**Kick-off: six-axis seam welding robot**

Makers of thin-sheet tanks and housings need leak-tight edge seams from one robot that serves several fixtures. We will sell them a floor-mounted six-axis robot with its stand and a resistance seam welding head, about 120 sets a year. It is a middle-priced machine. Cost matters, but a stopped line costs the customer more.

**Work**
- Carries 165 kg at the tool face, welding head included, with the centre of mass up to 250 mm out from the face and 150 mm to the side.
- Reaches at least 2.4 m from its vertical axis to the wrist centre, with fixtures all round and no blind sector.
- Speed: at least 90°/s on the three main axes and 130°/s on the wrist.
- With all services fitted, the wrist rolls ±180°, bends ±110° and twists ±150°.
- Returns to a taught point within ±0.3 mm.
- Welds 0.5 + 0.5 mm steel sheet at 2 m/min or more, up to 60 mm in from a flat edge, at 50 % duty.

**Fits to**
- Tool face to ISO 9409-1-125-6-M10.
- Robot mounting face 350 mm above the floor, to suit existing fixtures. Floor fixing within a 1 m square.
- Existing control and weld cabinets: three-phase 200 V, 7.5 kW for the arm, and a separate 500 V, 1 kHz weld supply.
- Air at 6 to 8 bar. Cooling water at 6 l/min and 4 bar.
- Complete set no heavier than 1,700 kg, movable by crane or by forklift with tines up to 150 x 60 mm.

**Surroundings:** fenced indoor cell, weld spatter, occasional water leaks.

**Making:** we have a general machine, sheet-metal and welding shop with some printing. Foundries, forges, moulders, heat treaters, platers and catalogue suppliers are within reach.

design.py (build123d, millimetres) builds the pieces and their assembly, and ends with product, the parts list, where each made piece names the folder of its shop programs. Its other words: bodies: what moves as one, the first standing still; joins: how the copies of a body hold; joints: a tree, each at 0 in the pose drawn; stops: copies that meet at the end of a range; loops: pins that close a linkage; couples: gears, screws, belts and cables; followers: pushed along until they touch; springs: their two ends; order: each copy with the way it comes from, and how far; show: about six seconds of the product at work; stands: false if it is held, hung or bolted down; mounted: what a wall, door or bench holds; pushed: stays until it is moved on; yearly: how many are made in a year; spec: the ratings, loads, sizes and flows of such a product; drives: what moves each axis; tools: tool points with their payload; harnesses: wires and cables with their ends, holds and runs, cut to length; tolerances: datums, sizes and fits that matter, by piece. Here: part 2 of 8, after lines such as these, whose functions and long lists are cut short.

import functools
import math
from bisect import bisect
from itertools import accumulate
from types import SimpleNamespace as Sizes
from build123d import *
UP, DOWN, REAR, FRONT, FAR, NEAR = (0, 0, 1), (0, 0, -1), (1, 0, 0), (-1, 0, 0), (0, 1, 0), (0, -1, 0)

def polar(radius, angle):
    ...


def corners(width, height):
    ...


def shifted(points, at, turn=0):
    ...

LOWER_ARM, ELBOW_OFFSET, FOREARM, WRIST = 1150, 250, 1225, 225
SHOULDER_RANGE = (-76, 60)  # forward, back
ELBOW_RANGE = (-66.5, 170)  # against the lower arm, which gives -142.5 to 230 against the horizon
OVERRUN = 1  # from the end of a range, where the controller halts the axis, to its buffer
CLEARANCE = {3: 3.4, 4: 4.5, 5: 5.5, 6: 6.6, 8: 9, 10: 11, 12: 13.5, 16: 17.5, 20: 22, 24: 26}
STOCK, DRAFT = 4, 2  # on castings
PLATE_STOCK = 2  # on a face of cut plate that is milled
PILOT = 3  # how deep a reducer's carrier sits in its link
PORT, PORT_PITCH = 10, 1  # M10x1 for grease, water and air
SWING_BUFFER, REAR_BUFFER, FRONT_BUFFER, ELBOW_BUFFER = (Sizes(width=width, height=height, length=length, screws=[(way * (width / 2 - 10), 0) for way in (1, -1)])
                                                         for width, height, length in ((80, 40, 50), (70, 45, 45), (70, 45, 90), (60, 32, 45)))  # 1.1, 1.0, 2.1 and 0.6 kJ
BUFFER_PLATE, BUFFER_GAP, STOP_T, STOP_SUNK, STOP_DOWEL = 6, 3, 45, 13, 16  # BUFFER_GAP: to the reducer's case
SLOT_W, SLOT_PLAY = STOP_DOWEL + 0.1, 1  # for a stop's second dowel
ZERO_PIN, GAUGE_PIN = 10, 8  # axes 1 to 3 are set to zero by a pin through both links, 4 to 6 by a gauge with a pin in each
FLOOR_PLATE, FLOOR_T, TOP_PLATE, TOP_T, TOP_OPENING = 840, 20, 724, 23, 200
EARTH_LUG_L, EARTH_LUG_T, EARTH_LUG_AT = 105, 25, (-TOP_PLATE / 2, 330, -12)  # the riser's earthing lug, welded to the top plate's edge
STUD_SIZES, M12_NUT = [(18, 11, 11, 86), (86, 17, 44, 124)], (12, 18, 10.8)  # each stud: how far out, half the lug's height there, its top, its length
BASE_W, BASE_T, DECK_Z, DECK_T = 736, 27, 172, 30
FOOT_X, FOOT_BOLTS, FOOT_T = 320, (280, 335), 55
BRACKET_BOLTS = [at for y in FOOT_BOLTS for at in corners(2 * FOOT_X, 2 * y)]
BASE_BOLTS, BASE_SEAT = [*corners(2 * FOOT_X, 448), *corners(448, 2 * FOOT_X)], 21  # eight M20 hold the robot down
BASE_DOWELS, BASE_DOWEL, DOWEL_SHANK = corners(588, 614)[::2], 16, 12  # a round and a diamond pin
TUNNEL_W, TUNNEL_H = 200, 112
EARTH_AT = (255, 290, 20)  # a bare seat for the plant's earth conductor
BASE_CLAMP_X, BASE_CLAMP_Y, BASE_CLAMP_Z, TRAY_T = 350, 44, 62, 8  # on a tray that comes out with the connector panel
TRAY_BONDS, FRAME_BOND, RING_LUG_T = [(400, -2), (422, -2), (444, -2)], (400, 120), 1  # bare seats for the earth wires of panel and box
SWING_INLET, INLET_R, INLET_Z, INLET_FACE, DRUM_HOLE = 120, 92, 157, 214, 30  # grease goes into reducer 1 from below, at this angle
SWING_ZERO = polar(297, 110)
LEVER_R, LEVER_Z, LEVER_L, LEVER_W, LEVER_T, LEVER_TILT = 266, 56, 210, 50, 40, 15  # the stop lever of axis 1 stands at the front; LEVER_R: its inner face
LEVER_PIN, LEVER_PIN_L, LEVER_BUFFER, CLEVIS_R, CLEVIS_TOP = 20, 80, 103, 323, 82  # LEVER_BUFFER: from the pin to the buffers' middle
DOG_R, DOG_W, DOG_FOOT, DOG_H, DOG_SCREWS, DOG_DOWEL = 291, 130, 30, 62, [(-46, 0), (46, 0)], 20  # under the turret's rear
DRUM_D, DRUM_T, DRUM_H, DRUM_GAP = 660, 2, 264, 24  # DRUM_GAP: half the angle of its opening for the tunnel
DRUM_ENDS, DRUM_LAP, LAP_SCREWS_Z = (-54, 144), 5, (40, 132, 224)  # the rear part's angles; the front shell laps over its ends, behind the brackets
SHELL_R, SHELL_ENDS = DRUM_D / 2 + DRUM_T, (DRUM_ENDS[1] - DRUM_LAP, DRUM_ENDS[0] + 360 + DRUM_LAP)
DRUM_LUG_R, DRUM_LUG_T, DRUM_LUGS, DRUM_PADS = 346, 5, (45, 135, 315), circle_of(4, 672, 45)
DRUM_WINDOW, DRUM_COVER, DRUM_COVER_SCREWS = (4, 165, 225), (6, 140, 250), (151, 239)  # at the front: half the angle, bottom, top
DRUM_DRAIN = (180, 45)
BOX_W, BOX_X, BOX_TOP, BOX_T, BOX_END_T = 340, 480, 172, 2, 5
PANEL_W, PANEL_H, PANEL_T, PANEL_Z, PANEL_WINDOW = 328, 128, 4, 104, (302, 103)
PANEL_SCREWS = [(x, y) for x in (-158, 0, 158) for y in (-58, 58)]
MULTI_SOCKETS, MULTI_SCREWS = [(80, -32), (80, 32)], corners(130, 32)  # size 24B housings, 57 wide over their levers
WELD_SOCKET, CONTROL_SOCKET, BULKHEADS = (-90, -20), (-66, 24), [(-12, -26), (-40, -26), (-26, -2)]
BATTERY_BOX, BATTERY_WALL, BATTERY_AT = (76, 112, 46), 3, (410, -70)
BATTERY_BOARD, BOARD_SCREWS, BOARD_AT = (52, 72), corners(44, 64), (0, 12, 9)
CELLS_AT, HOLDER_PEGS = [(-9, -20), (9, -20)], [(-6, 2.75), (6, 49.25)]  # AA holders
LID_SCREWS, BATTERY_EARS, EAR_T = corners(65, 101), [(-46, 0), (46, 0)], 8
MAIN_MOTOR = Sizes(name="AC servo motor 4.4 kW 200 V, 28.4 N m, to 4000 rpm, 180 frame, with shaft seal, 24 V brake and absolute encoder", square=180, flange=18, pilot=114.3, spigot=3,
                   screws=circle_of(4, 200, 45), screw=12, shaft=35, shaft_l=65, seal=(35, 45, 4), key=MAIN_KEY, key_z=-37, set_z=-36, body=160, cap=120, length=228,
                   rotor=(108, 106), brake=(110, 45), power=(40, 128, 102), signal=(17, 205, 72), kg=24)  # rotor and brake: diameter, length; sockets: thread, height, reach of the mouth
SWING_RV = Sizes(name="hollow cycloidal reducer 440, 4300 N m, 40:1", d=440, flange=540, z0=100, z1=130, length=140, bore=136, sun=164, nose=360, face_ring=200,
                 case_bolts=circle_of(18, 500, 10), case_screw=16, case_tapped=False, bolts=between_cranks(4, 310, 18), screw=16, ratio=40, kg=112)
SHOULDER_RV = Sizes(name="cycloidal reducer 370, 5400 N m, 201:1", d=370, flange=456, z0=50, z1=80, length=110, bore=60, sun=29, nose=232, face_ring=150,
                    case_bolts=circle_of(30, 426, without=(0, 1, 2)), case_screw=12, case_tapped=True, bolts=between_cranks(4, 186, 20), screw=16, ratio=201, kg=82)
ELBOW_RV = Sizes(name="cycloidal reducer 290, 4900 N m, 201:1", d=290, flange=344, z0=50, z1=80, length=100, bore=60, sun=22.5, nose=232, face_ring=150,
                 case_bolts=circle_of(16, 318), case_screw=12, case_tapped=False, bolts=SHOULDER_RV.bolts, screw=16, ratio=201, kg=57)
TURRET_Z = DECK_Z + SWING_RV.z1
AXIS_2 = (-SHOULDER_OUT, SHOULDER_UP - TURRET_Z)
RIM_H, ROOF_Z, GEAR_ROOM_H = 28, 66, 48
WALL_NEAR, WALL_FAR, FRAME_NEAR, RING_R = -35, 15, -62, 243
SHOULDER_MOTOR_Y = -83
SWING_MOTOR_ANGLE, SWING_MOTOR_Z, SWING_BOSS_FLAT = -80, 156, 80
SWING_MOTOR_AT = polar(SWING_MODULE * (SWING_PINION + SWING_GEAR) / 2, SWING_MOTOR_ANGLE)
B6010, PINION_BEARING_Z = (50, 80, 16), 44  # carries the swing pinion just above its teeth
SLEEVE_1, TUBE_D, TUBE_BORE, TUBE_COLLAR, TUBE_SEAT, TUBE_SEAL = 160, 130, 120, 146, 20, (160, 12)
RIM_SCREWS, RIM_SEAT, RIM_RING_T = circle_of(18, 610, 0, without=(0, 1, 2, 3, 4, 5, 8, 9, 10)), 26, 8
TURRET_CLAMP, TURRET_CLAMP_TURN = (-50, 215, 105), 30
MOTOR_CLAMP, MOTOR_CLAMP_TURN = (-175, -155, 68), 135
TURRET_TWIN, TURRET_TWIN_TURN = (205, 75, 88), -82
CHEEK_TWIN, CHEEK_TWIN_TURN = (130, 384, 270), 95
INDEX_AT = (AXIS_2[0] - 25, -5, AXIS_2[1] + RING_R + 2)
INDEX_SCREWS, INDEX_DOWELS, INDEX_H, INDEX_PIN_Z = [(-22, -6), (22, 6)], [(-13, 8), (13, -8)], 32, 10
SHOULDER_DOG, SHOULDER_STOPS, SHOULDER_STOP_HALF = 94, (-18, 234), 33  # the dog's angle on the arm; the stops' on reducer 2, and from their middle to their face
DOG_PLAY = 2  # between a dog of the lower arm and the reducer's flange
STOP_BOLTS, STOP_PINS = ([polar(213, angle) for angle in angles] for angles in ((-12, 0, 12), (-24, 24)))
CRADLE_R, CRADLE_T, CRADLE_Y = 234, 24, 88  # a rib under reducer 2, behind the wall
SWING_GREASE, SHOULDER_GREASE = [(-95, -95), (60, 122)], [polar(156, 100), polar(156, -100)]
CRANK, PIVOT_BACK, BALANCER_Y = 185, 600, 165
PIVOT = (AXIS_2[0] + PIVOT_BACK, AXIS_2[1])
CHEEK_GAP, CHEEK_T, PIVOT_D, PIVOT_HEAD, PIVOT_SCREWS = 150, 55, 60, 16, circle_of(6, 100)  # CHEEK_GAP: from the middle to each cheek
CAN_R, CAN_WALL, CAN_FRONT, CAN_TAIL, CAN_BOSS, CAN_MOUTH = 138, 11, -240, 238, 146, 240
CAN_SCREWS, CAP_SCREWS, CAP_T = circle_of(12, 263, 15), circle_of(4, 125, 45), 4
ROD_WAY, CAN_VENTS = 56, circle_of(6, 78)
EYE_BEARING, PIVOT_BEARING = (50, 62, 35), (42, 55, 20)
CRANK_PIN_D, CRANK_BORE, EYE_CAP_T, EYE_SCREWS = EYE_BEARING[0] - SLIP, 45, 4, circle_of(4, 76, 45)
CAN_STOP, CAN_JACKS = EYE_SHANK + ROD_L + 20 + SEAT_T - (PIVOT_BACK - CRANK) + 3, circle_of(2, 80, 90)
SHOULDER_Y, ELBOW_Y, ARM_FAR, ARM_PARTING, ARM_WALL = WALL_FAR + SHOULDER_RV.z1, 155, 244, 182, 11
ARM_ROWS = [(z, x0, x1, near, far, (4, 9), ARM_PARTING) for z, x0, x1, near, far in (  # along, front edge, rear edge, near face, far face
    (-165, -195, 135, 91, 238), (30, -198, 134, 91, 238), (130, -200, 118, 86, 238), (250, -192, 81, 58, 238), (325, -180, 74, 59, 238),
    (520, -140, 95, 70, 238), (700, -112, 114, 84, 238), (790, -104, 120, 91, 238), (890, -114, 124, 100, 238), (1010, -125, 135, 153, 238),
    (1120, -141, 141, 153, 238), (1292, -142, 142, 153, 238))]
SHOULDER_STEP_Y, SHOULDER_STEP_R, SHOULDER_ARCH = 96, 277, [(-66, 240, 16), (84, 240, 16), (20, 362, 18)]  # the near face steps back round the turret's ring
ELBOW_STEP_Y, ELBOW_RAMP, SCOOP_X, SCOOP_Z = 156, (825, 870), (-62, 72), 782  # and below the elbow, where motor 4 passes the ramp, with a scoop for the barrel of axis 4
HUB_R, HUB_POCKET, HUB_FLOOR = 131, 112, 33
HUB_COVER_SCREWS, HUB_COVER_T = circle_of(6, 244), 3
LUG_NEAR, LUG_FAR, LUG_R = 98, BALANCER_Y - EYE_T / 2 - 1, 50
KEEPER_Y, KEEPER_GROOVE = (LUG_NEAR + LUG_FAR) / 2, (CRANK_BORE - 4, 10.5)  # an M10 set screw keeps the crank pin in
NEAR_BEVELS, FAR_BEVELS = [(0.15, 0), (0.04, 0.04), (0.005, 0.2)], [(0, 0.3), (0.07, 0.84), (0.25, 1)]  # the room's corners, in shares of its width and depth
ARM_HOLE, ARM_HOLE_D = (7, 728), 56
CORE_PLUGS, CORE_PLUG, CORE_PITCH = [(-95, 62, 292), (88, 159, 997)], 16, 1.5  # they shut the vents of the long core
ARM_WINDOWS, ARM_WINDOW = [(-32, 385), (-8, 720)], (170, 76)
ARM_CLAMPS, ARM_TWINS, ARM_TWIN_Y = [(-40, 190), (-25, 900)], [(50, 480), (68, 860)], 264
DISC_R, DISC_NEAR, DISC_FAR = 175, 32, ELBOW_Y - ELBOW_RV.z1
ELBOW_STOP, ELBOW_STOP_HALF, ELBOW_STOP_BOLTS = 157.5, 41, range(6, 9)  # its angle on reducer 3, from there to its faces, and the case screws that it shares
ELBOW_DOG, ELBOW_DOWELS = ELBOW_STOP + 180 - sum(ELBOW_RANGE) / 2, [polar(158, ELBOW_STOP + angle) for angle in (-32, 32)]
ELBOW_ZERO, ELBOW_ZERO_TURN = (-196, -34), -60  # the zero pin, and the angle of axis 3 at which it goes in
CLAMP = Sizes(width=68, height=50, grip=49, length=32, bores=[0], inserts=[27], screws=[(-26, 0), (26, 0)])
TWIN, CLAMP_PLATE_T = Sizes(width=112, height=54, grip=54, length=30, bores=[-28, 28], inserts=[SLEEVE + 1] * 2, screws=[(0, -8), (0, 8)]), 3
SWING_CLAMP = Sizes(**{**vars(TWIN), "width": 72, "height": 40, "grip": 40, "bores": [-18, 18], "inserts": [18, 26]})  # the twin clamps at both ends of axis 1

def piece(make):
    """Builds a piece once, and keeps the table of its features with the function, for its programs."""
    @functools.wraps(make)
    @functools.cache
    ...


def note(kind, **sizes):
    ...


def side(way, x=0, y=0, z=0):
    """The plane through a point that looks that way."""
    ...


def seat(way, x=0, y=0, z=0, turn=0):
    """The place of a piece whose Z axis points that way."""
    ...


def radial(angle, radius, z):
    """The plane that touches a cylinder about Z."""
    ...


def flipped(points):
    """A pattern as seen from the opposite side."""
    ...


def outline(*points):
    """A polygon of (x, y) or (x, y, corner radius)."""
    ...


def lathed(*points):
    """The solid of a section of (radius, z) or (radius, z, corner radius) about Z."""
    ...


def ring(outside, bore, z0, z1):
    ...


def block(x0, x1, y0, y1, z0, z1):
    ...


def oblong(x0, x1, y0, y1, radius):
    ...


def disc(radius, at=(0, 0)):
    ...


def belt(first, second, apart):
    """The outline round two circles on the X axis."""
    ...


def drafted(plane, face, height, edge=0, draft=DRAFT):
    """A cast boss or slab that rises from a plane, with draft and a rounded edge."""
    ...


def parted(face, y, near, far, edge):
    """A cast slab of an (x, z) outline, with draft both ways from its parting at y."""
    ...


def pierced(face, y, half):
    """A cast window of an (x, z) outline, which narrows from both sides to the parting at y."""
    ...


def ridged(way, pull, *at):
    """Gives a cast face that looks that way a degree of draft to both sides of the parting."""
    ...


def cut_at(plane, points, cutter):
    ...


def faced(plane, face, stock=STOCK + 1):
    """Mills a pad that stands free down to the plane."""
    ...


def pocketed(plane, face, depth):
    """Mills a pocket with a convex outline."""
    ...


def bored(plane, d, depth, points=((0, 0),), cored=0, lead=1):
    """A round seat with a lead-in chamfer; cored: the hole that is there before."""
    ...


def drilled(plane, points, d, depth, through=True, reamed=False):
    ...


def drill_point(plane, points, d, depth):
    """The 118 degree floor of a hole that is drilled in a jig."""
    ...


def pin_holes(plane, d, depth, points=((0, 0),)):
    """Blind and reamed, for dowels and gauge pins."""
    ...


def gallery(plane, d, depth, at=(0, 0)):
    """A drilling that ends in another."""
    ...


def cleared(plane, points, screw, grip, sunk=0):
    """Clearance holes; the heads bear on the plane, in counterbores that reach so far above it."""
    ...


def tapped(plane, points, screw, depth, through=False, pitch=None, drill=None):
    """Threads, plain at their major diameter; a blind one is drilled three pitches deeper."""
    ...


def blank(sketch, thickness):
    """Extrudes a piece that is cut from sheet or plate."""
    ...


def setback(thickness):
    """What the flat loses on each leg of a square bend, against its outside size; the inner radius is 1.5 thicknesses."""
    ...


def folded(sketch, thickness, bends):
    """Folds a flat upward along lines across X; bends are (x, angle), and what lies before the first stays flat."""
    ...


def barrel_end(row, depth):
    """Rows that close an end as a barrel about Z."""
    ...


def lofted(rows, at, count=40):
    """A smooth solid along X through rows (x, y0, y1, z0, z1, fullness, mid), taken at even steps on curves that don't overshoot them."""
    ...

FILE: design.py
@piece
def make_top_plate():
    """Its seat is faced, and its holes are made, once the riser is welded."""
    with BuildPart() as plate:
        with BuildSketch() as flat:
            RectangleRounded(TOP_PLATE, TOP_PLATE, 15)
            Circle(TOP_OPENING, mode=Mode.SUBTRACT)
        blank(flat.sketch, TOP_T + PLATE_STOCK)
        top, half = side(UP, z=TOP_T), TOP_PLATE / 2 + 2
        for turn in (0, 180):
            faced(top, Rot(0, 0, turn) * oblong(-half, half, -15, half, 15), PLATE_STOCK)
        tapped(top, BASE_BOLTS, 20, TOP_T, through=True)
        drilled(top, BASE_DOWELS, DOWEL_SHANK, TOP_T, reamed=True)
    return plate.part


@piece
def make_earthing_lug():
    """Its two studs take the earth conductors of plant and weld cabinet, which are left out with the other cables to the cabinets."""
    (_, root, *_), (_, head, *_) = STUD_SIZES
    with BuildPart() as lug:
        with BuildSketch() as flat:
            upper = [(0, root), (52, root, 20), (66, head, 6), (EARTH_LUG_L, head, 8)]
            add(outline(*upper, *((x, -y, *radius) for x, y, *radius in upper[::-1])))
        blank(flat.sketch, EARTH_LUG_T)
        for out, half, *_ in STUD_SIZES:
            tapped(side(FAR, out, half, EARTH_LUG_T / 2), [(0, 0)], 12, 2 * half, through=True)
    return lug.part


# ================================================================ Base
def beside_lever(z, offset):
    """How far from the base's middle, at this height, a line lies that runs so far beside the tipped stop lever's."""
    along, across = polar(1, LEVER_TILT)
    return ((z - LEVER_Z) * across + offset) / along


@functools.cache
def base_casting():
    """A plate with four feet, a tub that carries reducer 1, and a cable tunnel to the rear; all open from below. At the front, the stop lever's clevis and the cheeks that its buffers strike."""
    half, plate, floor = BASE_W / 2, BASE_T - 4, side(UP, z=-STOCK)
    edge = [(half, -half, 18), (half, -240, 40), (322, -185, 60), (half - 4, 0, 400), (322, 185, 60), (half, 240, 40)]
    with BuildPart() as casting:
        add(drafted(floor, outline(*((*shifted([(x, y)], (0, 0), turn)[0], r) for turn in (0, 90, 180, 270) for x, y, r in edge)), plate + STOCK, 6))
        add(lathed((0, 5), (262, 5), (262, plate - 1), (244, plate + 3), (238, plate + 11), (205, DECK_Z + 2), (200, DECK_Z + PILOT + STOCK), (0, DECK_Z + PILOT + STOCK)))
        add(drafted(side(UP, z=5), oblong(120, 332, -TUNNEL_W / 2 - 14, TUNNEL_W / 2 + 14, 16), TUNNEL_H + 9, 10))
        for turn in (75, 105, 255, 285):  # ribs
            add(Rot(0, 0, turn) * Solid.make_loft([(Pos(0, 0, z) * outline((190, -w), (x - 3, -w), (x, 3 - w), (x, w - 3), (x - 3, w), (190, w))).outer_wire()
                                                   for z, x, w in ((10, 318, 9), (150, 216, 6))], ruled=True))
        for sx, sy in corners(2, 2):
            add(drafted(side(UP, sx * FOOT_X, sy * 305, 8), oblong(-42, 42, -56, 56, 14), BASE_T + STOCK - 8))
        add([drafted(side(UP, *at, 8), disc(32), BASE_T + STOCK - 8) for at in DRUM_PADS])
        add(drafted(side(UP, z=8), oblong(-CLEVIS_R - 1, -215, -32, 32, 8), CLEVIS_TOP - 8, 6))
        knee, top = ((beside_lever(z, LEVER_W / 2 + SWING_BUFFER.length), z) for z in (92, DECK_Z + 2))
        cheek = Solid.extrude(side(REAR, -120) * outline((knee[0] - 3, 8), (top[0] + 34, 8), (top[0] + 28, top[1], 8), top, knee), (-220, 0, 0))
        cheek &= lathed((0, 0), (CLEVIS_R + 4, 0), (CLEVIS_R, DECK_Z + 8), (0, DECK_Z + 8))
        add([cheek, cheek.mirror(Plane.XZ)])
        add(drafted(side(UP, *SWING_ZERO, 8), disc(21), DECK_Z + PILOT + STOCK - 8))
        add(Rot(0, 0, SWING_INLET) * drafted(side(UP, z=60), oblong(190, INLET_FACE + 3, -17, 17, 6), INLET_Z + 14 - 60))
    return casting.part


@functools.cache
def base_cores():
    """The tub's hollow with the hole for the cables, and the tunnel."""
    tub = lathed((0, -45), (228, -45), (233, -STOCK), (200, DECK_Z - DECK_T - 8), (191, DECK_Z - DECK_T), (57, DECK_Z - DECK_T), (53, 215), (0, 215))
    return [tub + drafted(side(UP, z=-STOCK), oblong(100, 420, -TUNNEL_W / 2, TUNNEL_W / 2, 16), TUNNEL_H + STOCK, 8)]


@piece
def make_base():
    with BuildPart() as base:
        add(base_casting())
        add(base_cores(), mode=Mode.SUBTRACT)
        under, deck = side(DOWN), side(UP, z=DECK_Z + PILOT)
        faced(under, oblong(-372, 372, -372, 372, 10) - disc(220))
        cleared(side(DOWN, z=DECK_Z - DECK_T + 2), SWING_RV.bolts, SWING_RV.screw, DECK_T + 6, sunk=3)
        faced(deck, disc(212) - disc(50))
        bored(deck, SWING_RV.nose, PILOT, cored=100)
        bored(side(UP, z=DECK_Z), TUBE_COLLAR, TUBE_SEAT, cored=100)
        bored(side(UP, z=DECK_Z - TUBE_SEAT), TUBE_BORE + 2, DECK_T - TUBE_SEAT + 1, cored=100, lead=0)
        feet = side(UP, z=BASE_T)
        for sx, sy in corners(2, 2):
            faced(feet, Pos(sx * FOOT_X, sy * 305) * oblong(-44, 44, -58, 58, 10))
        for at in DRUM_PADS:
            faced(feet, disc(34, at))
        tapped(feet, BRACKET_BOLTS, 20, BASE_T, through=True)
        drilled(feet, BASE_DOWELS, BASE_DOWEL, BASE_T, reamed=True)
        cleared(side(UP, z=BASE_SEAT), BASE_BOLTS, 20, BASE_SEAT, sunk=4)
        pocketed(side(UP, z=CLEVIS_TOP), oblong(-LEVER_R - LEVER_T - 0.2, 0.2 - LEVER_R, -44, 44, 11), CLEVIS_TOP - LEVER_Z + LEVER_W / 2 + 2)
        pin_holes(side(FRONT, -CLEVIS_R, 0, LEVER_Z), LEVER_PIN, LEVER_PIN_L)
        post = side(UP, *SWING_ZERO, DECK_Z + PILOT)
        faced(post, disc(18))
        pin_holes(post, ZERO_PIN, 20)
        tapped(radial(SWING_INLET, INLET_FACE, INLET_Z), [(0, 0)], PORT, 10, pitch=PORT_PITCH, drill=INLET_FACE - INLET_R)
        gallery(side(UP, z=DECK_Z), 10, DECK_Z - INLET_Z + 5, polar(INLET_R, SWING_INLET))
        tapped(feet, [polar(DRUM_LUG_R, turn) for turn in DRUM_LUGS], 8, 16)
        earth = side(UP, *EARTH_AT)
        bored(earth.offset(4), 24, 4, lead=0)
        tapped(earth, [(0, 0)], 8, EARTH_AT[2], through=True)
    return base.part


@functools.cache
def fork_bracket_casting():
    """X runs outward from axis 1 and Z up from the base's foot: a sole, a window for the fork, and a lifting eye."""
    frame = outline((250, -STOCK, 4), (425, -STOCK, 20), (684, 150, 14), (684, 272, 14), (424, 272, 14), (424, 96, 40), (378, FOOT_T - 6), (250, FOOT_T - 6, 14))
    window = oblong(470, 656, 172, 242, 14)
    eye = outline((535, 255), (667, 255), (601, 384, 38))
    with BuildPart() as casting:
        add(parted(frame, 0, 21, 21, 3))
        add(parted(outline((248, -STOCK - 1, 5), (420, -STOCK - 1, 8), (446, 8, 8), (446, FOOT_T + 3, 14), (248, FOOT_T + 3, 14)), 0, 38, 38, 0))
        add(parted(eye, 0, 11, 11, 4))
        pierced(window, 0, 24)
        pierced(outline((566, 276, 6), (636, 276, 6), (601, 345, 20)), 0, 14)
    return casting.part


@piece
def make_fork_bracket():
    with BuildPart() as bracket:
        add(fork_bracket_casting())
        faced(side(DOWN), oblong(240, 446, -42, 42, 5), STOCK + 2)
        cleared(side(UP, z=FOOT_T), [(x, 0) for x in FOOT_BOLTS], 20, FOOT_T, sunk=5)
    return bracket.part


DRUM_INLET = SWING_INLET, INLET_Z - BASE_T
LAP_SCREWS = [(end + way * DRUM_LAP / 2, z) for end, way in zip(SHELL_ENDS, (1, -1)) for z in LAP_SCREWS_Z]


def rolled(radius, ends, bottom, top, holes, windows=()):
    """Sheet that is rolled to this outer radius, from +X on. Its ends, holes (angle, z, diameter) and windows (angle, half the angle, bottom, top) have the base's angles."""
    holes, windows = ([((angle - ends[0]) % 360, *sizes) for angle, *sizes in rows] for rows in (holes, windows))
    note("rolled", radius=radius, thickness=DRUM_T, angle=ends[1] - ends[0], bottom=bottom, top=top, holes=holes, windows=windows)
    with BuildPart() as sheet:
        with BuildSketch(Plane.XZ):
            with Locations((radius - DRUM_T, bottom)):
                Rectangle(DRUM_T, top - bottom, align=Align.MIN)
        revolve(axis=Axis.Z, revolution_arc=ends[1] - ends[0])
        for angle, half, low, high in windows:
            extrude(Pos(0, 0, low) * outline((0, 0), polar(2 * radius, angle - half), polar(2 * radius, angle + half)), high - low, mode=Mode.SUBTRACT)
        for angle, z, d in holes:
            cut_at(radial(angle, radius, z), [(0, 0)], ring(d, 0, -2 * DRUM_T, 1))
    return sheet.part


@piece
def make_base_drum():
    """The rear part of the guard round reducer 1, with the opening for the tunnel."""
    return rolled(DRUM_D / 2, DRUM_ENDS, 0, DRUM_H, [(*DRUM_INLET, DRUM_HOLE), *((*at, 7) for at in LAP_SCREWS)], [(0, DRUM_GAP, 0, TUNNEL_H)])


@piece
def make_drum_shell():
    """The guard's front. It is less than half a ring and lies outside the turret's rim, so it comes off the installed robot and bares the stop of axis 1."""
    holes = [(*DRUM_DRAIN, DRUM_HOLE), *((180, z, 2.4) for z in DRUM_COVER_SCREWS), *((*at, CLEARANCE[5] + 1) for at in LAP_SCREWS)]
    return rolled(SHELL_R, SHELL_ENDS, 0, DRUM_H, holes, [(180, *DRUM_WINDOW)])


@piece
def make_drum_cover():
    """Over the window through which stop lever and dog are inspected."""
    half, bottom, top = DRUM_COVER
    return rolled(SHELL_R + DRUM_T, (180 - half, 180 + half), bottom, top, [(180, z, CLEARANCE[3]) for z in DRUM_COVER_SCREWS])


@piece
def make_drum_lug():
    with BuildPart() as lug:
        with BuildSketch() as flat:
            with Locations((-6, 0)):
                RectangleRounded(40, 40, 6)
            with Locations((-DRUM_LUG_R, 0)):
                Circle(DRUM_D / 2, mode=Mode.SUBTRACT)
            Circle(CLEARANCE[8] / 2, mode=Mode.SUBTRACT)
        blank(flat.sketch, DRUM_LUG_T)
    return lug.part


BOX_LEG = BOX_TOP - BASE_T - setback(BOX_T)
BOX_SPAN = BOX_W - 2 * setback(BOX_T)


@piece
def make_connector_hood():
    """Sides and roof of the box at the base's rear. In the flat, Y is the distance from axis 1."""
    middle = BOX_LEG + BOX_SPAN / 2
    start = math.sqrt((DRUM_D / 2) ** 2 - (BOX_W / 2 - 2.5 * BOX_T) ** 2)
    battery = (middle + BATTERY_AT[1] - BATTERY_BOX[2] / 2, BATTERY_AT[0])
    with BuildPart() as hood:
        with BuildSketch() as flat:
            with Locations((0, start)):
                Rectangle(2 * middle, BOX_X - start, align=(Align.MIN, Align.MIN))
            with Locations((middle, 0)):
                Circle(DRUM_D / 2, mode=Mode.SUBTRACT)
            with Locations(battery):
                Circle(9, mode=Mode.SUBTRACT)
            with Locations(*shifted(BATTERY_EARS, battery, 90)):
                Circle(CLEARANCE[5] / 2, mode=Mode.SUBTRACT)
        folded(flat.sketch, BOX_T, [(BOX_LEG, 90), (BOX_LEG + BOX_SPAN, 90)])
    return hood.part


@piece
def make_connector_frame():
    """Floor and end wall of the box. In the flat, X is the distance from axis 1."""
    line = BOX_X - setback(BOX_END_T)
    foot = line - setback(BOX_END_T) - BASE_T
    with BuildPart() as frame:
        with BuildSketch() as flat:
            with Locations((BASE_W / 2 + 4, 0)):
                Rectangle(foot + BOX_TOP - BOX_T - BASE_W / 2 - 4, BOX_W - 2 * BOX_T, align=(Align.MIN, Align.CENTER))
            fillet(flat.vertices().group_by(Axis.X)[-1], 4)
            with Locations((foot + PANEL_Z, 0)):
                RectangleRounded(*PANEL_WINDOW[::-1], 4, mode=Mode.SUBTRACT)
        folded(flat.sketch, BOX_END_T, [(line, 90)])
        tapped(side(REAR, BOX_X, 0, PANEL_Z - BASE_T), PANEL_SCREWS, 5, BOX_END_T, through=True)
        tapped(side(UP, z=BOX_END_T), [FRAME_BOND], 6, BOX_END_T, through=True)
    return frame.part


@piece
def make_connector_panel():
    with BuildPart() as panel:
        with BuildSketch() as flat:
            RectangleRounded(PANEL_W, PANEL_H, 6)
            with Locations(*MULTI_SOCKETS):
                RectangleRounded(112, 36, 3, mode=Mode.SUBTRACT)  # cut-out of a size 24B housing
            for at, d in ((WELD_SOCKET, 40.5), (CONTROL_SOCKET, 23.5), *((at, 14.5) for at in BULKHEADS)):
                with Locations(at):
                    Circle(d / 2, mode=Mode.SUBTRACT)
            with Locations(*PANEL_SCREWS):
                Circle(CLEARANCE[5] / 2, mode=Mode.SUBTRACT)
        blank(flat.sketch, PANEL_T)
        tapped(side(UP, z=PANEL_T), [p for at in MULTI_SOCKETS for p in shifted(MULTI_SCREWS, at)], 4, PANEL_T, through=True)
    return panel.part


@piece
def make_clamp_tray():
    """Welded to the panel's back: the harnesses are clamped to it outside the base, and go in with the panel."""
    front, rear = BASE_CLAMP_X - 18, BASE_CLAMP_X + 18
    with BuildPart() as tray:
        with BuildSketch() as flat:
            add(outline((front, -82, 5), (rear, -82, 5), (rear + 30, -48, 20), (BOX_X, -48), (BOX_X, 10), (rear + 30, 10, 20), (rear, 82, 5), (front, 82, 5)))
        blank(flat.sketch, TRAY_T)
        clamps = [at for clamp, way in ((CLAMP, 1), (TWIN, -1)) for at in shifted(clamp.screws, (BASE_CLAMP_X, way * BASE_CLAMP_Y), 90)]
        tapped(side(UP, z=TRAY_T), clamps + TRAY_BONDS, 6, TRAY_T, through=True)
    return tray.part


@piece
def make_clamp_plate():
    """Spreads the load of a twin clamp's screws over its shell."""
    with BuildPart() as plate:
        with BuildSketch() as flat:
            RectangleRounded(SWING_CLAMP.width - 4, TWIN.length, 3)
            with Locations(*TWIN.screws):
                Circle(CLEARANCE[6] / 2, mode=Mode.SUBTRACT)
        blank(flat.sketch, CLAMP_PLATE_T)
    return plate.part


LEVER_FLANKS = [side(way, LEVER_BUFFER, 0, LEVER_T / 2).offset(LEVER_W / 2) for way in (NEAR, FAR)]


@piece
def make_stop_lever():
    """The turret's dog tips it over until a buffer on its flank meets the base, so that axis 1 has a little more than a whole turn."""
    half = LEVER_W / 2
    with BuildPart() as lever:
        with BuildSketch() as flat:
            add([disc(half), outline((0, -half), (LEVER_L, -half, 3), (LEVER_L, half, 3), (0, half))])
        blank(flat.sketch, LEVER_T)
        drilled(side(UP, z=LEVER_T), [(0, 0)], LEVER_PIN + 0.5, LEVER_T)
        for face in LEVER_FLANKS:
            tapped(face, SWING_BUFFER.screws, 6, 11)
    return lever.part


@piece
def make_battery_box():
    """Lies on its back here; it stands on its -Y wall, through which the leads go down."""
    width, height, depth = BATTERY_BOX
    foot = side(NEAR, 0, -height / 2, depth / 2)
    with BuildPart() as box:
        with BuildSketch():
            RectangleRounded(width, height, 4)
        extrude(amount=depth)
        with BuildSketch(foot):
            RectangleRounded(width + 30, 30, 4)
        extrude(amount=-EAR_T)
        with BuildSketch(Plane.XY.offset(BATTERY_WALL)):
            RectangleRounded(width - 2 * BATTERY_WALL, height - 2 * BATTERY_WALL, 1)
            with Locations(*LID_SCREWS):
                Circle(4.5, mode=Mode.SUBTRACT)
        extrude(amount=depth, mode=Mode.SUBTRACT)
        with Locations(*shifted(BOARD_SCREWS, BOARD_AT)):
            Cylinder(3.5, BOARD_AT[2], align=(Align.CENTER, Align.CENTER, Align.MIN))
        drilled(side(UP, z=BOARD_AT[2]), shifted(BOARD_SCREWS, BOARD_AT), 2.3, 7, through=False)
        drilled(side(UP, z=depth), LID_SCREWS, 2.3, 10, through=False)
        drilled(foot, [(0, 0)], 14, BATTERY_WALL)
        cleared(foot, BATTERY_EARS, 5, EAR_T)
    return box.part


@piece
def make_battery_lid():
    with BuildPart() as lid:
        with BuildSketch() as flat:
            RectangleRounded(*BATTERY_BOX[:2], 4)
            with Locations(*LID_SCREWS):
                Circle(CLEARANCE[3] / 2, mode=Mode.SUBTRACT)
        blank(flat.sketch, 2)
    return lid.part


@piece
def make_battery_board():  # keeps the encoders' turn counts
    with BuildPart() as board:
        with BuildSketch():
            Rectangle(*BATTERY_BOARD)
            with Locations(*BOARD_SCREWS):
                Circle(1.6, mode=Mode.SUBTRACT)
            with Locations(*(peg for at in CELLS_AT for peg in shifted(HOLDER_PEGS, at))):
                Circle(1.32, mode=Mode.SUBTRACT)
        extrude(amount=1.6)
    return board.part


# ================================================================ Turret
TURRET_PADS = [(TURRET_CLAMP, TURRET_CLAMP_TURN, CLAMP), (MOTOR_CLAMP, MOTOR_CLAMP_TURN, CLAMP), (TURRET_TWIN, TURRET_TWIN_TURN, SWING_CLAMP)]
FAR_CHEEK = [(-20, 4, 6), (196, 4, 6), (196, 40, 14), (152, 70, 30), (152, 150, 80), (440, 322, 76), (330, 462, 76), (60, 330, 90), (-20, 70, 100)]
BUTTRESSES = [(-264, -222, 100, 190), (-140, -104, 168, 200)]  # from cradle to lid: front, rear, height, and how far out they reach


def mirrored(points):
    """An (x, z) outline as a plane that looks FAR takes it."""
    return [(x, -z, *radius) for x, z, *radius in points]

@functools.cache
def turret_casting():
    """A lid over reducer 1, the wall with the ring for reducer 2, two cheeks for the balancer, and the boss of motor 1."""
    (sx, sz), (px, pz) = AXIS_2, PIVOT
    wall = disc(RING_R, AXIS_2) + outline((-322, 10), (250, 10), (205, 50, 25), (215, 135, 90), (446, 342, 76), (345, 442, 76), (220, 408, 200), (-150, 436),
                                          (-262, 140), (-270, 56, 14), (-322, 50, 12))
    wall = wall.faces()[0]
    for x, z, radius in ((-55, 430, 110), (-265, 106, 24)):
        wall = wall.fillet_2d(radius, [wall.vertices().sort_by_distance((x, z, 0))[0]])
    arch = [(-170, 349, 14), (100, 345, 85), (100, 15), (204, 15), (192, 130, 100), (200, 396, 110), (-170, 410, 14)]
    window = outline((-98, 40), (98, 40), (98, 342, 85), (-22, 342, 14), (-40, 235, 150), (-98, 150, 40))
    cheek_y = BALANCER_Y + CHEEK_GAP
    with BuildPart() as casting:
        add(parted(wall, 0, -WALL_NEAR, WALL_FAR - 2, 7))
        add(drafted(side(NEAR, y=-20), outline(*arch), -FRAME_NEAR - 20, 12))
        pierced(window, 0, 70)
        add(parted(oblong(-90, 110, 215, 355, 10), 0, 2, 10, 0))
        add(lathed((0, -STOCK), (DRUM_D / 2, -STOCK), (DRUM_D / 2, RIM_H, 6), (235, 42, 60), (185, ROOF_Z, 40), (0, ROOF_Z + 3)))
        add(seat(FAR, sx, 0, sz) * lathed((0, 5), (229, 5), (228, WALL_FAR + STOCK), (0, WALL_FAR + STOCK)))
        add(seat(NEAR, sx, 0, sz) * lathed((0, 20), (197, 20), (194, 42, 5), (138, 46, 4), (135, STOCK - SHOULDER_MOTOR_Y, 3), (0, STOCK - SHOULDER_MOTOR_Y)))
        cradle = (disc(RING_R - 2, polar(CRADLE_R + CRADLE_T - RING_R + 2, 55)) - disc(CRADLE_R - 3)) & outline((0, 0), polar(600, 16), polar(600, 70), polar(600, 130))
        add(drafted(side(FAR, sx, 0, sz), cradle.faces()[0], CRADLE_Y))
        for x0, x1, top, foot in BUTTRESSES:
            add(Solid.make_loft([(side(NEAR, y=y) * oblong(x0 + lean, x1 - lean, 8, z, 6)).outer_wire() for y, z, lean in ((5, top + 3, 0), (CRADLE_Y - 4, top, 2), (foot, 30, 5))], ruled=True))
        add(drafted(side(NEAR), oblong(INDEX_AT[0] - 38, INDEX_AT[0] + 38, sz + 225, INDEX_AT[2] + STOCK, 4), 24))
        add(drafted(side(FAR), oblong(INDEX_AT[0] - 38, INDEX_AT[0] + 38, -INDEX_AT[2] - STOCK, -sz - 225, 4), 12))
        boss = lathed((0, 20), (134, 20), (118, 60, 60), (114, 136, 8), (120, 142, 3), (120, SWING_MOTOR_Z + STOCK), (0, SWING_MOTOR_Z + STOCK))
        add(Pos(*SWING_MOTOR_AT) * boss - block(-200, 200, -SWING_BOSS_FLAT, 0, 0, 200))
        add(seat(NEAR, px, 0, pz) * lathed((0, 10), (72, 10), (70, STOCK + CHEEK_T - WALL_FAR), (0, STOCK + CHEEK_T - WALL_FAR)))
        add(drafted(side(FAR, y=cheek_y), outline(*mirrored(FAR_CHEEK)), 38, 4))
        add(Pos(0, 0, 6) * Solid.extrude(outline((-10, 200), (170, 130), (262, 190, 20), (185, cheek_y + 20), (-10, cheek_y + 20)), (0, 0, 34)))
        add(seat(FAR, px, cheek_y, pz) * lathed((0, 10), (72, 10), (70, CHEEK_T + STOCK), (0, CHEEK_T + STOCK)))
        add(drafted(side(FAR, *CHEEK_TWIN).offset(-50), disc(21), 50 + STOCK))
        for (x, y, z), turn, _ in TURRET_PADS:
            add(drafted(side(UP, x, y, 25), Rot(0, 0, turn) * oblong(-44, 44, -18, 18, 12), z + STOCK - 25))
        channel = outline((-34, 360, 10), (124, 360, 80), (124, 84, 16), (176, 84, 16), (176, 390, 90), (-34, 392, 10))
        add(drafted(side(NEAR, y=WALL_FAR), channel, 48, 7), mode=Mode.SUBTRACT)  # hollows the arch
    return casting.part


@functools.cache
def turret_cores():
    """The room of the centre gear with the ways up for cables and pinion; the recess for reducer 2 with the hole for its motor."""
    room = lathed((0, -95), (215, -95), (215, 15), (210, 20), (202, 20), (202, 38), (199, 41), (152, GEAR_ROOM_H - 2), (62, GEAR_ROOM_H - 2), (62, 100), (0, 100))
    floor, back = PINION_BEARING_Z + B6010[2] + 2, -SHOULDER_MOTOR_Y - 28
    well = Pos(*SWING_MOTOR_AT) * lathed((0, 0), (42, 0), (42, 39), (36, 43), (36, floor), (92, floor), (95, floor + 3), (89, 118), (82, 125), (53, 128), (53, 200), (0, 200))
    recess = lathed((0, -55), (179, -55), (181, 0), (181, 15), (178, 18), (121, 18), (117, 22), (114, back - 5), (109, back), (53, back), (50, back + 65), (0, back + 65))
    return [room + (well - block(-200, 200, -SWING_BOSS_FLAT - 12, 0, 0, 200)), seat(NEAR, AXIS_2[0], 0, AXIS_2[1]) * recess]


@piece
def make_turret():
    (sx, sz), (px, pz) = AXIS_2, PIVOT
    with BuildPart() as turret:
        add(turret_casting())
        add(turret_cores(), mode=Mode.SUBTRACT)
        # axis 1
        under = side(DOWN)
        faced(under, disc(DRUM_D / 2 + 3) - disc(205))
        bored(under, SWING_RV.d, SWING_RV.length - SWING_RV.z1 + 2, cored=420)
        bored(side(DOWN, z=GEAR_ROOM_H - 2), TUBE_SEAL[0], TUBE_SEAL[1] + 2, cored=120)
        bored(side(DOWN, z=GEAR_ROOM_H + TUBE_SEAL[1]), TUBE_D + 6, 10, cored=120, lead=0)
        tapped(under, SWING_RV.case_bolts, SWING_RV.case_screw, 23)
        tapped(under, shifted(DOG_SCREWS, (DOG_R, 0), 90), 12, 20)
        pin_holes(under, DOG_DOWEL, 22, [(DOG_R, 0)])
        drilled(under, flipped([SWING_ZERO]), ZERO_PIN, 35, reamed=True)
        # axis 2
        far = side(FAR, sx, WALL_FAR, sz)
        bored(far.offset(STOCK + 1), 2 * CRADLE_R - 7, STOCK + 1, cored=350, lead=0)
        bored(far, SHOULDER_RV.d, SHOULDER_RV.length - SHOULDER_RV.z1 + 2, cored=350)
        motor = side(NEAR, sx, SHOULDER_MOTOR_Y, sz)
        bored(motor.offset(STOCK + 1), 256, STOCK + 1, cored=96, lead=0)
        bored(motor, MAIN_MOTOR.pilot, 30, cored=96)
        tapped(motor, MAIN_MOTOR.screws, MAIN_MOTOR.screw, 20, drill=33)
        cleared(side(NEAR, sx, WALL_NEAR + 10, sz), SHOULDER_RV.case_bolts, SHOULDER_RV.case_screw, 40, sunk=11)
        ports = side(NEAR, sx, -41, sz)
        bored(ports.offset(6), 20, 6, SHOULDER_GREASE, lead=0)
        tapped(ports, SHOULDER_GREASE, PORT, 10, pitch=PORT_PITCH, drill=26)
        # balancer
        for way in (NEAR, FAR):
            boss = side(way, px, BALANCER_Y + way[1] * (CHEEK_GAP + CHEEK_T), pz)
            faced(boss, disc(73))
            bored(boss, PIVOT_D, CHEEK_T + 1)
            tapped(boss, PIVOT_SCREWS, 8, 18)
        pad = side(FAR, *CHEEK_TWIN)
        faced(pad, disc(21))
        tapped(pad, shifted(TWIN.screws, (0, 0), CHEEK_TWIN_TURN), 6, 14)
        # from above
        top = side(UP, *SWING_MOTOR_AT, SWING_MOTOR_Z)
        pocketed(top.offset(STOCK + 1), outline((-124, -124, 110), (124, -124, 110), (124, 88, 12), (-124, 88, 12)), STOCK + 1)
        bored(top, MAIN_MOTOR.pilot, 30, cored=100)
        bored(side(UP, *SWING_MOTOR_AT, PINION_BEARING_Z + B6010[2] + 2), B6010[1], B6010[2] + 6, cored=70)
        tapped(top, MAIN_MOTOR.screws, MAIN_MOTOR.screw, 20)
        for at, turn, clamp in TURRET_PADS:
            faced(side(UP, *at), Rot(0, 0, turn) * oblong(-45, 45, -19, 19, 5))
            tapped(side(UP, *at), shifted(clamp.screws, (0, 0), turn), 6, 14)
        cleared(side(UP, z=RIM_SEAT), RIM_SCREWS, 8, RIM_SEAT, sunk=12)
        for at in SWING_GREASE:
            port = side(UP, *at, ROOF_Z - 2)
            bored(port.offset(5), 20, 5, lead=0)
            tapped(port, [(0, 0)], PORT, 10, pitch=PORT_PITCH, drill=20)
        faced(side(UP, *INDEX_AT), oblong(-41, 41, -22, 22, 2))
        tapped(side(UP, *INDEX_AT), INDEX_SCREWS, 6, 10)
        pin_holes(side(UP, *INDEX_AT), 6, 10, INDEX_DOWELS)
    return turret.part


@piece
def make_rim_ring():
    """Under the turret's rim; it leaves a narrow gap over the drum and keeps spatter out."""
    with BuildPart() as lip:
        with BuildSketch() as flat:
            Circle(DRUM_D / 2)
            Circle(274, mode=Mode.SUBTRACT)
            add(oblong(0, DOG_R + LEVER_T / 2 + 1.5, -DOG_W / 2 - 1.5, DOG_W / 2 + 1.5, 3), mode=Mode.SUBTRACT)
            with Locations(SWING_ZERO):
                Circle(ZERO_PIN / 2 + 1.5, mode=Mode.SUBTRACT)
        blank(flat.sketch, RIM_RING_T)
        tapped(side(UP, z=RIM_RING_T), RIM_SCREWS, 8, RIM_RING_T, through=True)
    return lip.part


@piece
def make_index_block():
    """Guides the pin with which axis 2 is set to zero."""
    with BuildPart() as index:
        Box(64, 30, INDEX_H, align=(Align.CENTER, Align.CENTER, Align.MIN))
        cleared(side(UP, z=INDEX_H), INDEX_SCREWS, 6, INDEX_H)
        drilled(side(UP, z=INDEX_H), INDEX_DOWELS, 6, INDEX_H, reamed=True)
        drilled(side(NEAR, 0, -15, INDEX_PIN_Z), [(0, 0)], ZERO_PIN, 30, reamed=True)
    return index.part


@piece
def make_swing_dog():
    """A tooth whose flanks lie flat on the tipped stop lever; a dowel takes the blow. Y points down from the turret."""
    past = polar(LEVER_R + LEVER_T, OVERRUN)[1]
    root, tip = (beside_lever(TURRET_Z - y, -LEVER_W / 2) - past for y in (DOG_FOOT, DOG_H))
    half = [(DOG_W / 2, 0), (DOG_W / 2, DOG_FOOT, 3), (root, DOG_FOOT, 4), (tip, DOG_H, 3)]
    with BuildPart() as dog:
        with BuildSketch() as flat:
            add(outline(*half, *((-x, *rest) for x, *rest in half[::-1])))
            Rectangle(DOG_W, 2 * PLATE_STOCK)
        blank(flat.sketch, LEVER_T)
        sole = side(NEAR, z=LEVER_T / 2)
        faced(sole, outline(*corners(DOG_W + 2, LEVER_T + 2)), PLATE_STOCK)
        pin_holes(sole, DOG_DOWEL, 25)
        cleared(side(FAR, 0, DOG_FOOT - STOP_SUNK, LEVER_T / 2), DOG_SCREWS, 12, DOG_FOOT - STOP_SUNK, sunk=STOP_SUNK)
    return dog.part


def buffer_seat(reducer, buffer, angle):
    """On the face of a stop that lies at this angle from its middle; it looks away from the middle."""
    way = math.copysign(90, angle)
    return Plane((*polar(reducer.d / 2 + BUFFER_GAP + buffer.width / 2, angle), buffer.height / 2), x_dir=(*polar(1, angle), 0), z_dir=(*polar(1, angle + way), 0))


def stop_sector(reducer, buffer, outer, half, faces):
    """An end stop on a reducer's flange, with an ear behind the buffer on each of these faces. Two dowels take the blow, and screws hold it down."""
    inner, tip = reducer.d / 2 + 1, reducer.d / 2 + BUFFER_GAP + buffer.width
    with BuildPart() as stop:
        with BuildSketch() as flat:
            Circle(outer)
            for angle in faces:
                back = -math.copysign(1, angle)
                add(Rot(0, 0, angle) * outline((inner, 0), (tip, 0), (tip, 44 * back, 8), (inner - 10, 70 * back)))
            Circle(inner, mode=Mode.SUBTRACT)
            add(outline((0, 0), polar(3 * outer, -half), polar(3 * outer, half)), mode=Mode.INTERSECT)
        blank(flat.sketch, STOP_T)
        for angle in faces:
            tapped(buffer_seat(reducer, buffer, angle), buffer.screws, 6, 11)
    return stop.part


def dowel_slot(at):
    """It lies along the line between a stop's two dowels, so their distance may differ."""
    return Pos(at[0], at[1] - SLOT_PLAY / 2) * Rot(0, 0, 90) * belt(SLOT_W / 2, SLOT_W / 2, SLOT_PLAY)


@piece
def make_shoulder_stop():
    """The front one is the rear one turned over."""
    sector = stop_sector(SHOULDER_RV, REAR_BUFFER, SHOULDER_RV.flange / 2, SHOULDER_STOP_HALF, [SHOULDER_STOP_HALF])
    with BuildPart() as stop:
        add(sector)
        for way, z in ((UP, STOP_T - STOP_SUNK), (DOWN, STOP_SUNK)):
            cleared(side(way, z=z), STOP_BOLTS, 12, STOP_T - 2 * STOP_SUNK, sunk=STOP_SUNK)
        drilled(side(UP, z=STOP_T), STOP_PINS[:1], STOP_DOWEL, STOP_T, reamed=True)
        for face, turn in ((side(UP, z=STOP_T), list), (side(DOWN), flipped)):
            pocketed(face, dowel_slot(turn(STOP_PINS)[1]), STOP_T / 2 + 0.5)
    return stop.part


@piece
def make_elbow_stop():
    sector = stop_sector(ELBOW_RV, ELBOW_BUFFER, DISC_R + 3, ELBOW_STOP_HALF, [-ELBOW_STOP_HALF, ELBOW_STOP_HALF])
    bolts, pins, zero = (shifted(points, (0, 0), -ELBOW_STOP) for points in ([ELBOW_RV.case_bolts[k] for k in ELBOW_STOP_BOLTS], ELBOW_DOWELS, [ELBOW_ZERO]))
    with BuildPart() as stop:
        add(sector)
        cleared(side(DOWN, z=STOP_SUNK), flipped(bolts), 12, STOP_T - STOP_SUNK, sunk=STOP_SUNK)
        pin_holes(side(UP, z=STOP_T), STOP_DOWEL, 24, pins[:1])
        pocketed(side(UP, z=STOP_T), dowel_slot(pins[1]), 24)
        drilled(side(UP, z=STOP_T), zero, ZERO_PIN + 2, STOP_T)  # lets the zero pin through
    return stop.part


# ================================================================ Lower arm
ALONG_ARM = Plane((0, 0, 0), x_dir=UP, z_dir=FAR)
# The dogs of axes 2 and 3: a plane level with the stops' top, with X along the dog; the reducer; and for each flank its buffer and the angle to that stop's face as they meet
ELBOW_REACH = 180 - (ELBOW_RANGE[1] - ELBOW_RANGE[0]) / 2 - OVERRUN - ELBOW_STOP_HALF
ARM_DOGS = [(Plane(seat(NEAR, 0, SHOULDER_Y - SHOULDER_RV.z0 + STOP_T, 0, SHOULDER_DOG)), SHOULDER_RV,
             [(REAR_BUFFER, SHOULDER_STOPS[0] + SHOULDER_STOP_HALF - SHOULDER_DOG + SHOULDER_RANGE[1] + OVERRUN),
              (FRONT_BUFFER, SHOULDER_STOPS[1] - SHOULDER_STOP_HALF - SHOULDER_DOG + SHOULDER_RANGE[0] - OVERRUN)]),
            (Plane(seat(NEAR, 0, ELBOW_Y - ELBOW_RV.z0 + STOP_T, LOWER_ARM, ELBOW_DOG)), ELBOW_RV, [(ELBOW_BUFFER, -ELBOW_REACH), (ELBOW_BUFFER, ELBOW_REACH)])]
DOG_FACE_Y = SHOULDER_Y - SHOULDER_RV.z0 + DOG_PLAY  # the zero pin of axis 2 enters the dog
ARM_ZERO = seat(NEAR, 0, ELBOW_Y - PILOT, LOWER_ARM, -ELBOW_ZERO_TURN) * Pos(*ELBOW_ZERO)


def cast_dog(plane, reducer, flanks):
    """A wedge on the arm's near face, whose flanks meet the buffers squarely."""
    root, inner, points = 18, reducer.d / 2 + BUFFER_GAP + 2, []
    outer = max(shifted([(inner + buffer.width, -buffer.length)], (0, 0), abs(angle))[0][0] for buffer, angle in flanks)
    for (buffer, angle), way in zip(flanks, (-1, 1)):
        along, across = polar(1, abs(angle))
        points += [(x, way * (x * across - buffer.length + root * math.tan(math.radians(DRAFT))) / along, 4) for x in (outer, inner)[::way]]
    return drafted(plane.offset(-root), outline(*points), root + flanks[0][0].height - DOG_PLAY)


def crank_lug():
    return Pos(60, 0) * belt(85, LUG_R, CRANK - 60)


def arm_steps(wall=0):
    """What is set back in the arm's near face, at both ends; the core keeps a wall's distance from it."""
    low, high = (z - wall / 2 for z in ELBOW_RAMP)
    foot, back, radius = SHOULDER_STEP_Y + wall, ELBOW_STEP_Y + wall, SHOULDER_STEP_R + wall
    ramp = outline((60, low - 50), (back, high, 20), (back, LOWER_ARM + 200), (60, LOWER_ARM + 200))
    scoop = outline((SCOOP_X[0] - wall, SCOOP_Z - wall, 52), (SCOOP_X[1] + wall, SCOOP_Z - wall, 52), (SCOOP_X[1] + wall, high + 80), (SCOOP_X[0] - wall, high + 80))
    arch = outline(*mirrored(SHOULDER_ARCH))
    return [Solid.extrude(side(REAR, -200) * ramp, (400, 0, 0)), drafted(side(FAR, y=70), scoop.mirror(Plane.XZ), back - 70, 0 if wall else 6, 6),
            seat(FAR) * lathed((0, 40), (radius + 8, 40), (radius, foot), (0, foot)),
            drafted(side(FAR, y=50), Face(arch.outer_wire().offset_2d(wall)) if wall else arch, foot - 50, 0, 12)]


@functools.cache
def lower_arm_casting():
    rows = [*barrel_end(ARM_ROWS[0], 165), *ARM_ROWS[1:-1], *barrel_end(ARM_ROWS[-1], -142)[::-1]]
    with BuildPart() as casting:
        add(lofted(rows, ALONG_ARM, 78))
        for step in arm_steps():
            add(step, mode=Mode.SUBTRACT)
        for z, near in ((0, SHOULDER_Y), (LOWER_ARM, ELBOW_Y)):
            near -= PILOT + STOCK
            add(seat(FAR, z=z) * lathed((0, near + 10), (60, near + 10), (70, near), (HUB_R - 3, near), (HUB_R + 1, ARM_PARTING), (HUB_R - 1, ARM_FAR + STOCK), (0, ARM_FAR + STOCK)))
        add(drafted(side(NEAR, y=LUG_FAR - 2), crank_lug(), LUG_FAR - 2 - LUG_NEAR, 5))
        add(drafted(side(FAR, CRANK, LUG_FAR - 10), disc(36), 10 + STOCK))
        pads = [drafted(side(FAR, x, 200, z), oblong(-38, 38, -18, 18, 8), top + STOCK - 200) for clamps, top in ((ARM_CLAMPS, ARM_FAR), (ARM_TWINS, ARM_TWIN_Y)) for x, z in clamps]
        add([boss.transform_geometry(Matrix()) for boss in (*pads, *(cast_dog(*dog) for dog in ARM_DOGS))])
    return casting.part


def room_section(z, x0, x1, near, far, _, mid):
    """The arm's room has flat walls, and two bevels in each corner."""
    half = [((x1 - x0) * across, near + (far - near) * up) for across, up in NEAR_BEVELS] + [((x1 - x0) * across, mid + (far - mid) * up) for across, up in FAR_BEVELS]
    return Wire.make_polygon([*((x0 + x, y, z) for x, y in half[::-1]), *((x1 - x, y, z) for x, y in half)])


@functools.cache
def lower_arm_cores():
    """The long room, which runs on round the hubs, with its prints through the windows and the hole; and a pocket in each hub."""
    rows = [(z + ARM_WALL * (z < 0), x0 + ARM_WALL, x1 - ARM_WALL, near + ARM_WALL + 3, far - ARM_WALL, fullness, mid + 8) for z, x0, x1, near, far, fullness, mid in ARM_ROWS[:-1]]
    hubs = [seat(FAR, z=z) * ring(2 * HUB_POCKET + 28, 0, 0, ARM_FAR) for z in (0, LOWER_ARM)]
    hubs += [plane.location * Solid.extrude(Pos(reducer.d / 2 + 45, 0) * oblong(-7, 7, -half, half, 6), (0, 0, -ARM_FAR)).moved(Pos(0, 0, 20))
             for (plane, reducer, _), half in zip(ARM_DOGS, (55, 35))]  # a rib behind each dog ties both walls together
    room = Solid.make_loft([room_section(*row) for row in (*barrel_end(rows[0], 165 - ARM_WALL)[::2], *rows[1:])], ruled=True)
    for step in arm_steps(ARM_WALL):
        room -= step
    room -= [*hubs, block(-40, 150, 0, ARM_FAR, -170, 75), block(-150, 150, 0, ARM_FAR, 1085, LOWER_ARM)]
    length, width = ARM_WINDOW
    prints = [drafted(side(FAR, x, 200, z), oblong(-width / 2, width / 2, -length / 2, length / 2, 34), 80) for x, z in ARM_WINDOWS]
    prints.append(drafted(side(NEAR, ARM_HOLE[0], 125, ARM_HOLE[1]), disc(ARM_HOLE_D / 2 + 1), 75))
    pockets = [seat(FAR, z=z) * lathed((0, y + HUB_FLOOR + 2), (HUB_POCKET - 3, y + HUB_FLOOR + 2), (HUB_POCKET, y + HUB_FLOOR + 5), (HUB_POCKET + 1, ARM_FAR + 2), (HUB_POCKET - 2, 290), (0, 290))
               for z, y in ((0, SHOULDER_Y), (LOWER_ARM, ELBOW_Y))]
    return [room.fuse(*prints), *pockets]


@piece
def make_lower_arm():
    with BuildPart() as arm:
        add(lower_arm_casting())
        add(lower_arm_cores(), mode=Mode.SUBTRACT)
        for z, y, reducer in ((0, SHOULDER_Y, SHOULDER_RV), (LOWER_ARM, ELBOW_Y, ELBOW_RV)):
            faced(side(NEAR, 0, y - PILOT, z), disc(HUB_R) - disc(60))
            bored(side(NEAR, 0, y - PILOT, z), reducer.nose, PILOT, cored=120)
            faced(side(FAR, 0, ARM_FAR, z), disc(HUB_R + 2) - disc(HUB_POCKET - 4))
            cleared(side(FAR, 0, y + HUB_FLOOR, z), reducer.bolts, reducer.screw, HUB_FLOOR, sunk=3)
            tapped(side(FAR, 0, ARM_FAR, z), HUB_COVER_SCREWS, 6, 12)
        dog = side(NEAR, INDEX_AT[0] - AXIS_2[0], DOG_FACE_Y, INDEX_AT[2] + INDEX_PIN_Z - AXIS_2[1])
        pin_holes(dog, ZERO_PIN, 20)
        drill_point(dog, [(0, 0)], ZERO_PIN, 20)
        drilled(Plane(ARM_ZERO), [(0, 0)], ZERO_PIN, 26, reamed=True)
        for at in CORE_PLUGS:
            bored(side(NEAR, *at).offset(6), 26, 6, lead=0)
            tapped(side(NEAR, *at), [(0, 0)], CORE_PLUG, 16, through=True, pitch=CORE_PITCH)
        lug = side(FAR, CRANK, LUG_FAR)
        bored(lug.offset(STOCK + 1), 74, STOCK + 1, lead=0)
        bored(lug, CRANK_BORE, LUG_FAR - LUG_NEAR + 1)
        tapped(side(REAR, CRANK + LUG_R, KEEPER_Y), [(0, 0)], 10, LUG_R - KEEPER_GROOVE[0] / 2, through=True)
        for clamps, top, clamp in ((ARM_CLAMPS, ARM_FAR, CLAMP), (ARM_TWINS, ARM_TWIN_Y, TWIN)):
            for x, z in clamps:
                faced(side(FAR, x, top, z), oblong(-40, 40, -20, 20, 2))
                tapped(side(FAR, x, top, z), clamp.screws, 6, 14 if clamp is TWIN else 12)
    return arm.part


@piece
def make_hub_cover():
    with BuildPart() as cover:
        with BuildSketch() as flat:
            Circle(HUB_R - 1)
            with Locations(*HUB_COVER_SCREWS):
                Circle(CLEARANCE[6] / 2, mode=Mode.SUBTRACT)
        blank(flat.sketch, HUB_COVER_T)
    return cover.part


# ================================================================ Balancer
@functools.cache
def balancer_housing_casting():
    front, tail = CAN_FRONT - STOCK, CAN_TAIL + STOCK
    with BuildPart() as casting:
        add(lathed((0, front), (CAN_R + 5, front), (CAN_R + 5, front + 34, 4), (CAN_R, front + 42, 4), (CAN_R, -22, 3), (CAN_R + 3, -17, 3), (CAN_R + 3, 17, 3),
                   (CAN_R, 22, 3), (CAN_R, CAN_TAIL - 28, 12), (106, CAN_TAIL - 3, 12), (76, CAN_TAIL - 3), (73, tail), (0, tail)))
        add([seat(way) * lathed((0, 110), (56, 110), (42, CAN_BOSS + 5), (0, CAN_BOSS + 5)) for way in (NEAR, FAR)])
        for way in (NEAR, FAR):
            ridged(way, REAR, 0, way[1] * (CAN_BOSS + STOCK), 0)
    return casting.part


@functools.cache
def balancer_housing_cores():
    inner, mouth = CAN_R - CAN_WALL, CAN_MOUTH / 2 - 3
    return [lathed((0, CAN_FRONT - 70), (mouth, CAN_FRONT - 70), (mouth, CAN_FRONT + 26), (inner, CAN_FRONT + 44), (inner, -70), (121, -45), (121, 45),
                   (inner, 70), (inner, CAN_TAIL - 38), (inner - 4, CAN_TAIL - 31), (102, CAN_TAIL - 15), (66, CAN_TAIL - 16), (62, CAN_TAIL - 19), (56, CAN_STOP), (ROD_WAY / 2, CAN_STOP),
                   (ROD_WAY / 2, CAN_TAIL - 8), (48, CAN_TAIL - 8), (50, CAN_TAIL - 6), (50, CAN_TAIL + 70), (0, CAN_TAIL + 70))]


@piece
def make_balancer_housing():
    with BuildPart() as housing:
        add(balancer_housing_casting())
        add(balancer_housing_cores(), mode=Mode.SUBTRACT)
        mouth, tail = side(DOWN, z=CAN_FRONT), side(UP, z=CAN_TAIL)
        faced(mouth, disc(CAN_R + 8) - disc(112))
        bored(mouth, CAN_MOUTH, 34, cored=CAN_MOUTH - 8)
        tapped(mouth, CAN_SCREWS, 10, 18)
        faced(tail, disc(78) - disc(45))
        tapped(tail, CAP_SCREWS, 6, 10)
        drilled(tail.offset(-8), CAN_VENTS, 9, CAN_TAIL - 8 - CAN_STOP)
        tapped(tail.offset(-8), CAN_JACKS, 12, CAN_TAIL - 8 - CAN_STOP, through=True)
        for way in (NEAR, FAR):
            boss = side(way, y=way[1] * CAN_BOSS)
            faced(boss, disc(46))
            bored(boss, PIVOT_BEARING[1] - 0.02, PIVOT_BEARING[2])  # N6; the pin's shoulder shuts the bearing in
            bored(boss.offset(-PIVOT_BEARING[2]), PIVOT_BEARING[0] + 4, 9, lead=0)
    return housing.part
